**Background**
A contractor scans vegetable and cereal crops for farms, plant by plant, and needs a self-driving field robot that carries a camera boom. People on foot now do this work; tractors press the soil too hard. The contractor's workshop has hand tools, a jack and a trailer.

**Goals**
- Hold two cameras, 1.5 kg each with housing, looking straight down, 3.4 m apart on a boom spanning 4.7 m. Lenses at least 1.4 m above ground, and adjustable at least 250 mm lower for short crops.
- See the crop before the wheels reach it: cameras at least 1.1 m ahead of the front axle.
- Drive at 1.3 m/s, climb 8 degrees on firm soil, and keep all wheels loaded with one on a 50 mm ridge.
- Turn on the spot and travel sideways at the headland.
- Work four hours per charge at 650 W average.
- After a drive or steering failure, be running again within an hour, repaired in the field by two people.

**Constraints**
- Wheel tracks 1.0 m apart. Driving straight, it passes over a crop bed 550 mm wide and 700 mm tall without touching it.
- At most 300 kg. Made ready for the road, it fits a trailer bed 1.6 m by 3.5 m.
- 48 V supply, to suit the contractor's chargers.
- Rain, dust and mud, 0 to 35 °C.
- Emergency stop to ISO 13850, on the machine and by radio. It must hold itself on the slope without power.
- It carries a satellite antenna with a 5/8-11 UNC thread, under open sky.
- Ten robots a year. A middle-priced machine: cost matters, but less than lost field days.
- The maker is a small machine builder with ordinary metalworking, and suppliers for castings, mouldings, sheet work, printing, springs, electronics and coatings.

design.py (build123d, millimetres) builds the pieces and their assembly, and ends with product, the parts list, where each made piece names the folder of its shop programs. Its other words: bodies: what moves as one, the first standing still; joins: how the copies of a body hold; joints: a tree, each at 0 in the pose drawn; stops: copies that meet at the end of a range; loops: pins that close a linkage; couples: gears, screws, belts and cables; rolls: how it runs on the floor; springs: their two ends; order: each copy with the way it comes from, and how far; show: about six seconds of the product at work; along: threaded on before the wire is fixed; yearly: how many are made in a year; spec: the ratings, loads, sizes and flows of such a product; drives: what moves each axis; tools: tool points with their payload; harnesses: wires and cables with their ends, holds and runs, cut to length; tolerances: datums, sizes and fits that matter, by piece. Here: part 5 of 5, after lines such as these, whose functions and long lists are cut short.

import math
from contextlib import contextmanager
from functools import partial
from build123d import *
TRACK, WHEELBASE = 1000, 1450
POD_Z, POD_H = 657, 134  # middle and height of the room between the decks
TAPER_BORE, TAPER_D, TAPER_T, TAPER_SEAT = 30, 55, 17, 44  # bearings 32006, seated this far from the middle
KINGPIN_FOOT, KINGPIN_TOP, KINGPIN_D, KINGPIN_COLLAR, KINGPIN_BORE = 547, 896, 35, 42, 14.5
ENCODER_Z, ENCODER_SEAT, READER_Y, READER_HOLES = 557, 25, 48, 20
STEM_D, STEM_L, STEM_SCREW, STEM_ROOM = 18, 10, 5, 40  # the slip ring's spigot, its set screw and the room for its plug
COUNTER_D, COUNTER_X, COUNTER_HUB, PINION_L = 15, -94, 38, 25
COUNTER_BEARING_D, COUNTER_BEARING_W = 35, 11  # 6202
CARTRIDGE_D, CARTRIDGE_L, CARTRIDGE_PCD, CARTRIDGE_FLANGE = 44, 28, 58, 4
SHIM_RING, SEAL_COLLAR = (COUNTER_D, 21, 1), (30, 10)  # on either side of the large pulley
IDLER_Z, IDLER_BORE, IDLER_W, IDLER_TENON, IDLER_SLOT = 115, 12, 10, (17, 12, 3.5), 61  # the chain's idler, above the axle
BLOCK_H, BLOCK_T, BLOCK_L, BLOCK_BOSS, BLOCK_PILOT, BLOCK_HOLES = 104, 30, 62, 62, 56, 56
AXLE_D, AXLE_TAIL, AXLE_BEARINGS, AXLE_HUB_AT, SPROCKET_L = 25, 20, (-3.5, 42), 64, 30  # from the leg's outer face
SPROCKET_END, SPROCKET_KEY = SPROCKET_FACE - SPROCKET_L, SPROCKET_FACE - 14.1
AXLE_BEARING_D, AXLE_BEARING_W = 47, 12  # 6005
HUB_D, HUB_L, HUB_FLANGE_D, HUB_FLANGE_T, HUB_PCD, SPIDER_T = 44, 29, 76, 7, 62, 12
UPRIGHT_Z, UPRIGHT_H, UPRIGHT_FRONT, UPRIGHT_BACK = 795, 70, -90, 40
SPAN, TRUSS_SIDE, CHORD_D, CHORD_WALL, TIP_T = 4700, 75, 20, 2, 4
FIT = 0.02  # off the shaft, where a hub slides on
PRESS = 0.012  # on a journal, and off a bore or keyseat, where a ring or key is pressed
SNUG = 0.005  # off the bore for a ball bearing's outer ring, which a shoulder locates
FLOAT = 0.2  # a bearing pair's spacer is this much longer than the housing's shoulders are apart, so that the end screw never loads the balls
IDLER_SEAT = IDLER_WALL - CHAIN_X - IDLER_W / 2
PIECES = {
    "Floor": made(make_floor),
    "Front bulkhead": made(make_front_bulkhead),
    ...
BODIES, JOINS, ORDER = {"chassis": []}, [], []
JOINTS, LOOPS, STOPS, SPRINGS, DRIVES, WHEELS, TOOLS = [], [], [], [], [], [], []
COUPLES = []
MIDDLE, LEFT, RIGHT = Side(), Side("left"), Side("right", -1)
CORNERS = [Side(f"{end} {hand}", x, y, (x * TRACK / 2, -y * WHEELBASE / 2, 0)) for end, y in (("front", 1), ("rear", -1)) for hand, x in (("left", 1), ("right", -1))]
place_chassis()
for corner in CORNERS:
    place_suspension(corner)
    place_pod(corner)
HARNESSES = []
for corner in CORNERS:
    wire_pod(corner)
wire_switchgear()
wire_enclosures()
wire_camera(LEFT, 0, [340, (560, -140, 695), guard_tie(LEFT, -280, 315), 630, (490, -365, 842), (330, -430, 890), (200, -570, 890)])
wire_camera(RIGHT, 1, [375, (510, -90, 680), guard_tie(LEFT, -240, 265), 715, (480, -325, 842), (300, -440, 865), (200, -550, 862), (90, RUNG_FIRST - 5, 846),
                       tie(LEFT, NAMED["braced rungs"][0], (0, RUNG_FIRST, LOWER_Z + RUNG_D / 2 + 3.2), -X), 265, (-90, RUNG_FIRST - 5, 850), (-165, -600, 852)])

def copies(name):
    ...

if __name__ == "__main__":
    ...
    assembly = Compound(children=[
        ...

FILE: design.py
        *copies("Slip ring cover"),  # Slip ring cover
        *copies("Board box"),  # Board box
        *copies("Board box lid"),  # Board box lid
        *copies("Pod board"),  # Pod board
        *copies("Leg"),  # Leg
        *copies("Leg flange"),  # Leg flange
        *copies("Leg haunch"),  # Leg haunch
        *copies("Leg lid"),  # Leg lid
        *copies("Leg plug"),  # Leg plug
        *copies("Axle block"),  # Axle block
        *copies("Axle"),  # Axle
        *copies("Axle spacer"),  # Axle spacer
        *copies("Wheel hub"),  # Wheel hub
        *copies("Wheel spider"),  # Wheel spider
        *copies("Arm side"),  # Arm side
        *copies("Arm rung"),  # Arm rung
        *copies("Rung plug"),  # Rung plug
        *copies("Arm brace"),  # Arm brace
        *copies("Nose plate"),  # Nose plate
        *copies("Mounting plate"),  # Mounting plate
        *copies("Stay lug"),  # Stay lug
        *copies("Stay"),  # Stay
        *copies("Tower side"),  # Tower side
        *copies("Tower back"),  # Tower back
        *copies("Tower rung"),  # Tower rung
        *copies("Wing root"),  # Wing root
        *copies("Wing chord"),  # Wing chord
        *copies("Wing lacing"),  # Wing lacing
        *copies("Wing gusset"),  # Wing gusset
        *copies("Wing tip"),  # Wing tip
        *copies("Camera housing"),  # Camera housing
        *copies("Camera clamp"),  # Camera clamp
        *copies("Camera floor"),  # Camera floor
        *copies("Mast"),  # Mast
        *copies("Mast foot"),  # Mast foot
        *copies("Mast collar"),  # Mast collar
        *copies("Power board"),  # Power board
        *copies("Gear plate"),  # Gear plate
        *copies("Axle end washer"),  # Axle end washer
        *copies("Idler post"),  # Idler post
        *copies("Idler plate"),  # Idler plate
        *copies("Sprocket spacer"),  # Sprocket spacer
        *copies("Seal collar"),  # Seal collar
        *copies("Slip ring cover nose"),  # Slip ring cover nose
        *copies("Camera hatch"),  # Camera hatch
        *copies("Antenna spacer"),  # Antenna spacer
        *copies("Battery guide"),  # Battery guide
        *copies("Heat bridge"),  # Heat bridge
        *copies("Bridge gasket"),  # Bridge gasket
        *copies("Roof gasket"),  # Roof gasket
        *copies("Switchgear gasket"),  # Switchgear gasket
        *copies("Tyre"),  # Tyre
        *copies("Rim half"),  # Rim half
        *copies("Wheel motor flange"),  # Wheel motor flange
        *copies("Wheel motor stator"),  # Wheel motor stator
        *copies("Wheel motor brake"),  # Wheel motor brake
        *copies("Wheel motor release"),  # Wheel motor release
        *copies("Wheel motor rotor"),  # Wheel motor rotor
        *copies("Motor pulley"),  # Motor pulley
        *copies("Countershaft pulley"),  # Countershaft pulley
        *copies("Drive belt"),  # Drive belt
        *copies("Chain pinion"),  # Chain pinion
        *copies("Axle sprocket"),  # Axle sprocket
        *copies("Idler sprocket"),  # Idler sprocket
        *copies("Idler bearing ring"),  # Idler bearing ring
        *copies("Chain"),  # Chain
        *copies("Steering gearbox"),  # Steering gearbox
        *copies("Steering motor"),  # Steering motor
        *copies("Steering output"),  # Steering output
        *copies("Steering pulley"),  # Steering pulley
        *copies("Kingpin pulley"),  # Kingpin pulley
        *copies("Steering belt"),  # Steering belt
        *copies("Taper bearing outer ring"),  # Taper bearing outer ring
        *copies("Taper bearing inner ring"),  # Taper bearing inner ring
        *copies("Axle bearing outer ring"),  # Axle bearing outer ring
        *copies("Axle bearing inner ring"),  # Axle bearing inner ring
        *copies("Countershaft bearing outer ring"),  # Countershaft bearing outer ring
        *copies("Countershaft bearing inner ring"),  # Countershaft bearing inner ring
        *copies("Kingpin seal"),  # Kingpin seal
        *copies("Axle seal"),  # Axle seal
        *copies("Case seal"),  # Case seal
        *copies("Box seal"),  # Box seal
        *copies("Bearing nut"),  # Bearing nut
        *copies("Kingpin nut"),  # Kingpin nut
        *copies("Kingpin washer"),  # Kingpin washer
        *copies("Encoder ring"),  # Encoder ring
        *copies("Encoder reader"),  # Encoder reader
        *copies("Slip ring stem"),  # Slip ring stem
        *copies("Slip ring case"),  # Slip ring case
        *copies("Pod socket"),  # Pod socket
        *copies("Slip ring post"),  # Slip ring post
        *copies("Board post"),  # Board post
        *copies("Key 5"),  # Key 5
        *copies("Long key 5"),  # Long key 5
        *copies("Key 6"),  # Key 6
        *copies("Key 8"),  # Key 8
        *copies("Key 10"),  # Key 10
        *copies("Large washer M8"),  # Large washer M8
        *copies("Large washer M10"),  # Large washer M10
        *copies("Shim ring"),  # Shim ring
        *copies("Dowel"),  # Dowel
        *copies("Set screw M4x4"),  # Set screw M4x4
        *copies("Washer M6"),  # Washer M6
        *copies("Sealing washer"),  # Sealing washer
        *copies("Roof sealing washer"),  # Roof sealing washer
        *copies("Pivot bush"),  # Pivot bush
        *copies("Rod end"),  # Rod end
        *copies("Rod end nut"),  # Rod end nut
        *copies("Damper body"),  # Damper body
        *copies("Damper rod"),  # Damper rod
        *copies("Bump stop"),  # Bump stop
        *copies("Spring seat"),  # Spring seat
        *copies("Pivot screw"),  # Pivot screw
        *copies("Link pin"),  # Link pin
        *copies("Rocker pin"),  # Rocker pin
        *copies("Camera"),  # Camera
        *copies("Camera lens"),  # Camera lens
        *copies("Insert"),  # Insert
        *copies("Antenna"),  # Antenna
        *copies("Antenna bolt"),  # Antenna bolt
        *copies("Enclosure"),  # Enclosure
        *copies("Vision enclosure"),  # Vision enclosure
        *copies("Left enclosure lid"),  # Left enclosure lid
        *copies("Right enclosure lid"),  # Right enclosure lid
        *copies("Vision computer"),  # Vision computer
        *copies("Router"),  # Router
        *copies("Navigation computer"),  # Navigation computer
        *copies("Receiver"),  # Receiver
        *copies("Heat sink"),  # Heat sink
        *copies("Brake chopper"),  # Brake chopper
        *copies("Radio stop"),  # Radio stop
        *copies("Radio aerial"),  # Radio aerial
        *copies("Battery"),  # Battery
        *copies("Switchgear rail"),  # Switchgear rail
        *copies("Breaker"),  # Breaker
        *copies("Contactor 1"),  # Contactor 1
        *copies("Contactor 2"),  # Contactor 2
        *copies("Safety relay"),  # Safety relay
        *copies("Converter"),  # Converter
        *copies("Switchgear box"),  # Switchgear box
        *copies("Switchgear lid"),  # Switchgear lid
        *copies("Isolator"),  # Isolator
        *copies("Charging socket"),  # Charging socket
        *copies("Reset button"),  # Reset button
        *copies("Stop button"),  # Stop button
        *copies("Stop button nut"),  # Stop button nut
        *copies("Drive cable gland"),  # Drive cable gland
        *copies("Signal cable gland"),  # Signal cable gland
        *copies("Upper edge trim"),  # Upper edge trim
        *copies("Lower edge trim"),  # Lower edge trim
        *copies("Tube end plug"),  # Tube end plug
        *copies("Blanking plug"),  # Blanking plug
        *copies("Breather"),  # Breather
        *copies("Tie mount"),  # Tie mount
        *copies("Nylon patch cap screw M3x6"),  # Nylon patch cap screw M3x6
        *copies("Nylon patch cap screw M3x8"),  # Nylon patch cap screw M3x8
        *copies("Nylon patch cap screw M4x8"),  # Nylon patch cap screw M4x8
        *copies("Nylon patch cap screw M4x12"),  # Nylon patch cap screw M4x12
        *copies("Nylon patch cap screw M4x20"),  # Nylon patch cap screw M4x20
        *copies("Nylon patch cap screw M5x12"),  # Nylon patch cap screw M5x12
        *copies("Nylon patch cap screw M5x16"),  # Nylon patch cap screw M5x16
        *copies("Nylon patch cap screw M5x55"),  # Nylon patch cap screw M5x55
        *copies("Nylon patch cap screw M5x65"),  # Nylon patch cap screw M5x65
        *copies("Nylon patch cap screw M6x16"),  # Nylon patch cap screw M6x16
        *copies("Nylon patch cap screw M6x20"),  # Nylon patch cap screw M6x20
        *copies("Nylon patch cap screw M6x25"),  # Nylon patch cap screw M6x25
        *copies("Nylon patch cap screw M8x20"),  # Nylon patch cap screw M8x20
        *copies("Nylon patch cap screw M8x25"),  # Nylon patch cap screw M8x25
        *copies("Nylon patch cap screw M8x30"),  # Nylon patch cap screw M8x30
        *copies("Nylon patch button screw M4x10"),  # Nylon patch button screw M4x10
        *copies("Nylon patch button screw M5x6"),  # Nylon patch button screw M5x6
        *copies("Nylon patch button screw M5x12"),  # Nylon patch button screw M5x12
        *copies("Nylon patch button screw M5x60"),  # Nylon patch button screw M5x60
        *copies("Nylon patch button screw M6x10"),  # Nylon patch button screw M6x10
        *copies("Nylon patch button screw M8x12"),  # Nylon patch button screw M8x12
        *copies("Nylon patch button screw M8x16"),  # Nylon patch button screw M8x16
        *copies("Nylon patch button screw M8x20"),  # Nylon patch button screw M8x20
        *copies("Nylon patch button screw M10x25"),  # Nylon patch button screw M10x25
        *copies("Nylon patch button screw M10x30"),  # Nylon patch button screw M10x30
        *copies("Countersunk screw M6x25"),  # Countersunk screw M6x25
        *copies("Lock nut M5"),  # Lock nut M5
        *copies("Lock nut M6"),  # Lock nut M6
        *copies("Lock nut M8"),  # Lock nut M8
        *copies("Lock nut M10"),  # Lock nut M10
    ])


def steer(front_left, front_right, rear_left, rear_right):
    return {c.called("steering"): angle for c, angle in zip(CORNERS, (front_left, front_right, rear_left, rear_right))}


def seats(grade, *spots):
    """Round faces that are held close, as (diameter, z)."""
    return [{"at": [-d / 2, 0, z], "size": grade, "ra": 0.8} for d, z in spots]


def shoulders(*spots):
    return [{"at": [-d / 2, 0, z], "place": 0.05} for d, z in spots]


def held(*features, datum=None):
    return {"general": "ISO 2768-mK", "features": sum(features, []), **({"datums": [[-datum[0] / 2, 0, datum[1]]]} if datum else {})}


# Each fit's offset stands in the drawn size, and the grade gives the band about it.
TOLERANCES = {
    "Kingpin": held(seats("js6", *[(TAPER_BORE + side * PRESS, POD_Z - KINGPIN_FOOT + side * (TAPER_SEAT + 8)) for side in (-1, 1)], (KINGPIN_D - FIT, UPRIGHT_Z - KINGPIN_FOOT),
                          (ENCODER_SEAT - 2 * FIT, ENCODER_Z - KINGPIN_FOOT + 5)), seats("H7", (STEM_D, STEM_ROOM / 2))),
    "Kingpin housing": held(seats("JS7", *[(TAPER_D - PRESS, side * (TAPER_SEAT + 8)) for side in (-1, 1)])),
    "Seal sleeve": held(seats("H8", (TAPER_BORE + 0.1, 9)), seats("h9", (KINGPIN_COLLAR, 9))),
    "Upright": held(seats("H7", (KINGPIN_D, 10))),
    "Countershaft": held(seats("js6", (COUNTER_D + PRESS, CARTRIDGE_L / 2), (COUNTER_D - FIT, -PINION_L), (COUNTER_D - FIT, CARTRIDGE_L + COUNTER_HUB))),
    "Countershaft housing": held(seats("JS7", *[(COUNTER_BEARING_D - SNUG, z) for z in (5, CARTRIDGE_L - 5)]),
                                 shoulders((COUNTER_BEARING_D - 2, CARTRIDGE_L - COUNTER_BEARING_W - FLOAT)), datum=(COUNTER_BEARING_D - 2, COUNTER_BEARING_W)),
    "Countershaft spacer": held(shoulders((COUNTER_D + 2, CARTRIDGE_L - 2 * COUNTER_BEARING_W)), datum=(COUNTER_D + 2, 0)),
    "Seal collar": held(seats("H7", (COUNTER_D, SEAL_COLLAR[1] / 2)), seats("h9", (SEAL_COLLAR[0], SEAL_COLLAR[1] / 2))),
    "Idler post": held(seats("js6", (IDLER_BORE - FIT, IDLER_SEAT + IDLER_W / 2))),
    "Axle": held(seats("js6", (AXLE_D + PRESS, BLOCK_T), (AXLE_D - FIT, AXLE_HUB_AT + HUB_L / 2), (AXLE_TAIL - FIT, SPROCKET_KEY))),
    "Axle block": held(seats("JS7", *[(AXLE_BEARING_D - SNUG, z + AXLE_BEARING_W / 2) for z in AXLE_BEARINGS]),
                       shoulders((AXLE_BEARING_D - 3, AXLE_BEARINGS[0] + AXLE_BEARING_W + FLOAT)), datum=(AXLE_BEARING_D - 3, AXLE_BEARINGS[1])),
    "Axle spacer": held(shoulders((AXLE_D + 2, AXLE_BEARINGS[1] - AXLE_BEARINGS[0] - AXLE_BEARING_W)), datum=(AXLE_D + 2, 0)),
    "Wheel hub": held(seats("H7", (AXLE_D, HUB_L / 2))),
    "together": [["Upright", "Upright cheek"], ["Lower deck", "Leg flange"], ["Lower deck", "Drive plate"]],  # the dowels' holes
}
SPOT_TURN = round(math.degrees(math.atan2(WHEELBASE, TRACK)))
product = {
    "name": "Four-wheel-steered agricultural field robot with a crop-scanning camera boom",
    "yearly": 10,
    "pieces": {name: entry for name, (_, entry) in PIECES.items()},
    "bodies": BODIES, "joins": JOINS, "joints": JOINTS, "loops": LOOPS, "stops": STOPS, "springs": SPRINGS, "couples": COUPLES,
    "drives": DRIVES, "tools": TOOLS, "harnesses": HARNESSES, "order": ORDER, "tolerances": TOLERANCES,
    "rolls": {"along": [0, -1, 0], "wheels": WHEELS},
    "show": [{"move": {"roll": 900}, "seconds": 1.2},
             {"move": {"roll": 1300, "front left suspension": 8, "rear right suspension": 8}, "seconds": 0.6},
             {"move": {"roll": 1700, "front left suspension": 0, "rear right suspension": 0}, "seconds": 0.6},
             {"move": steer(90, 90, 90, 90), "seconds": 1},
             {"move": steer(-90, -90, -90, -90), "seconds": 2},
             {"move": steer(-SPOT_TURN, SPOT_TURN - 180, SPOT_TURN - 180, -SPOT_TURN), "seconds": 0.6},
             {"move": steer(0, 0, 0, 0), "seconds": 1.4},
             {"move": {"roll": 2600}, "seconds": 1.2}],
    "spec": {"grams": 250000, "volts": 48, "watts": 650, "run_hours": 4, "use": "outdoor, vehicle", "size": [SPAN, None, None]},
}
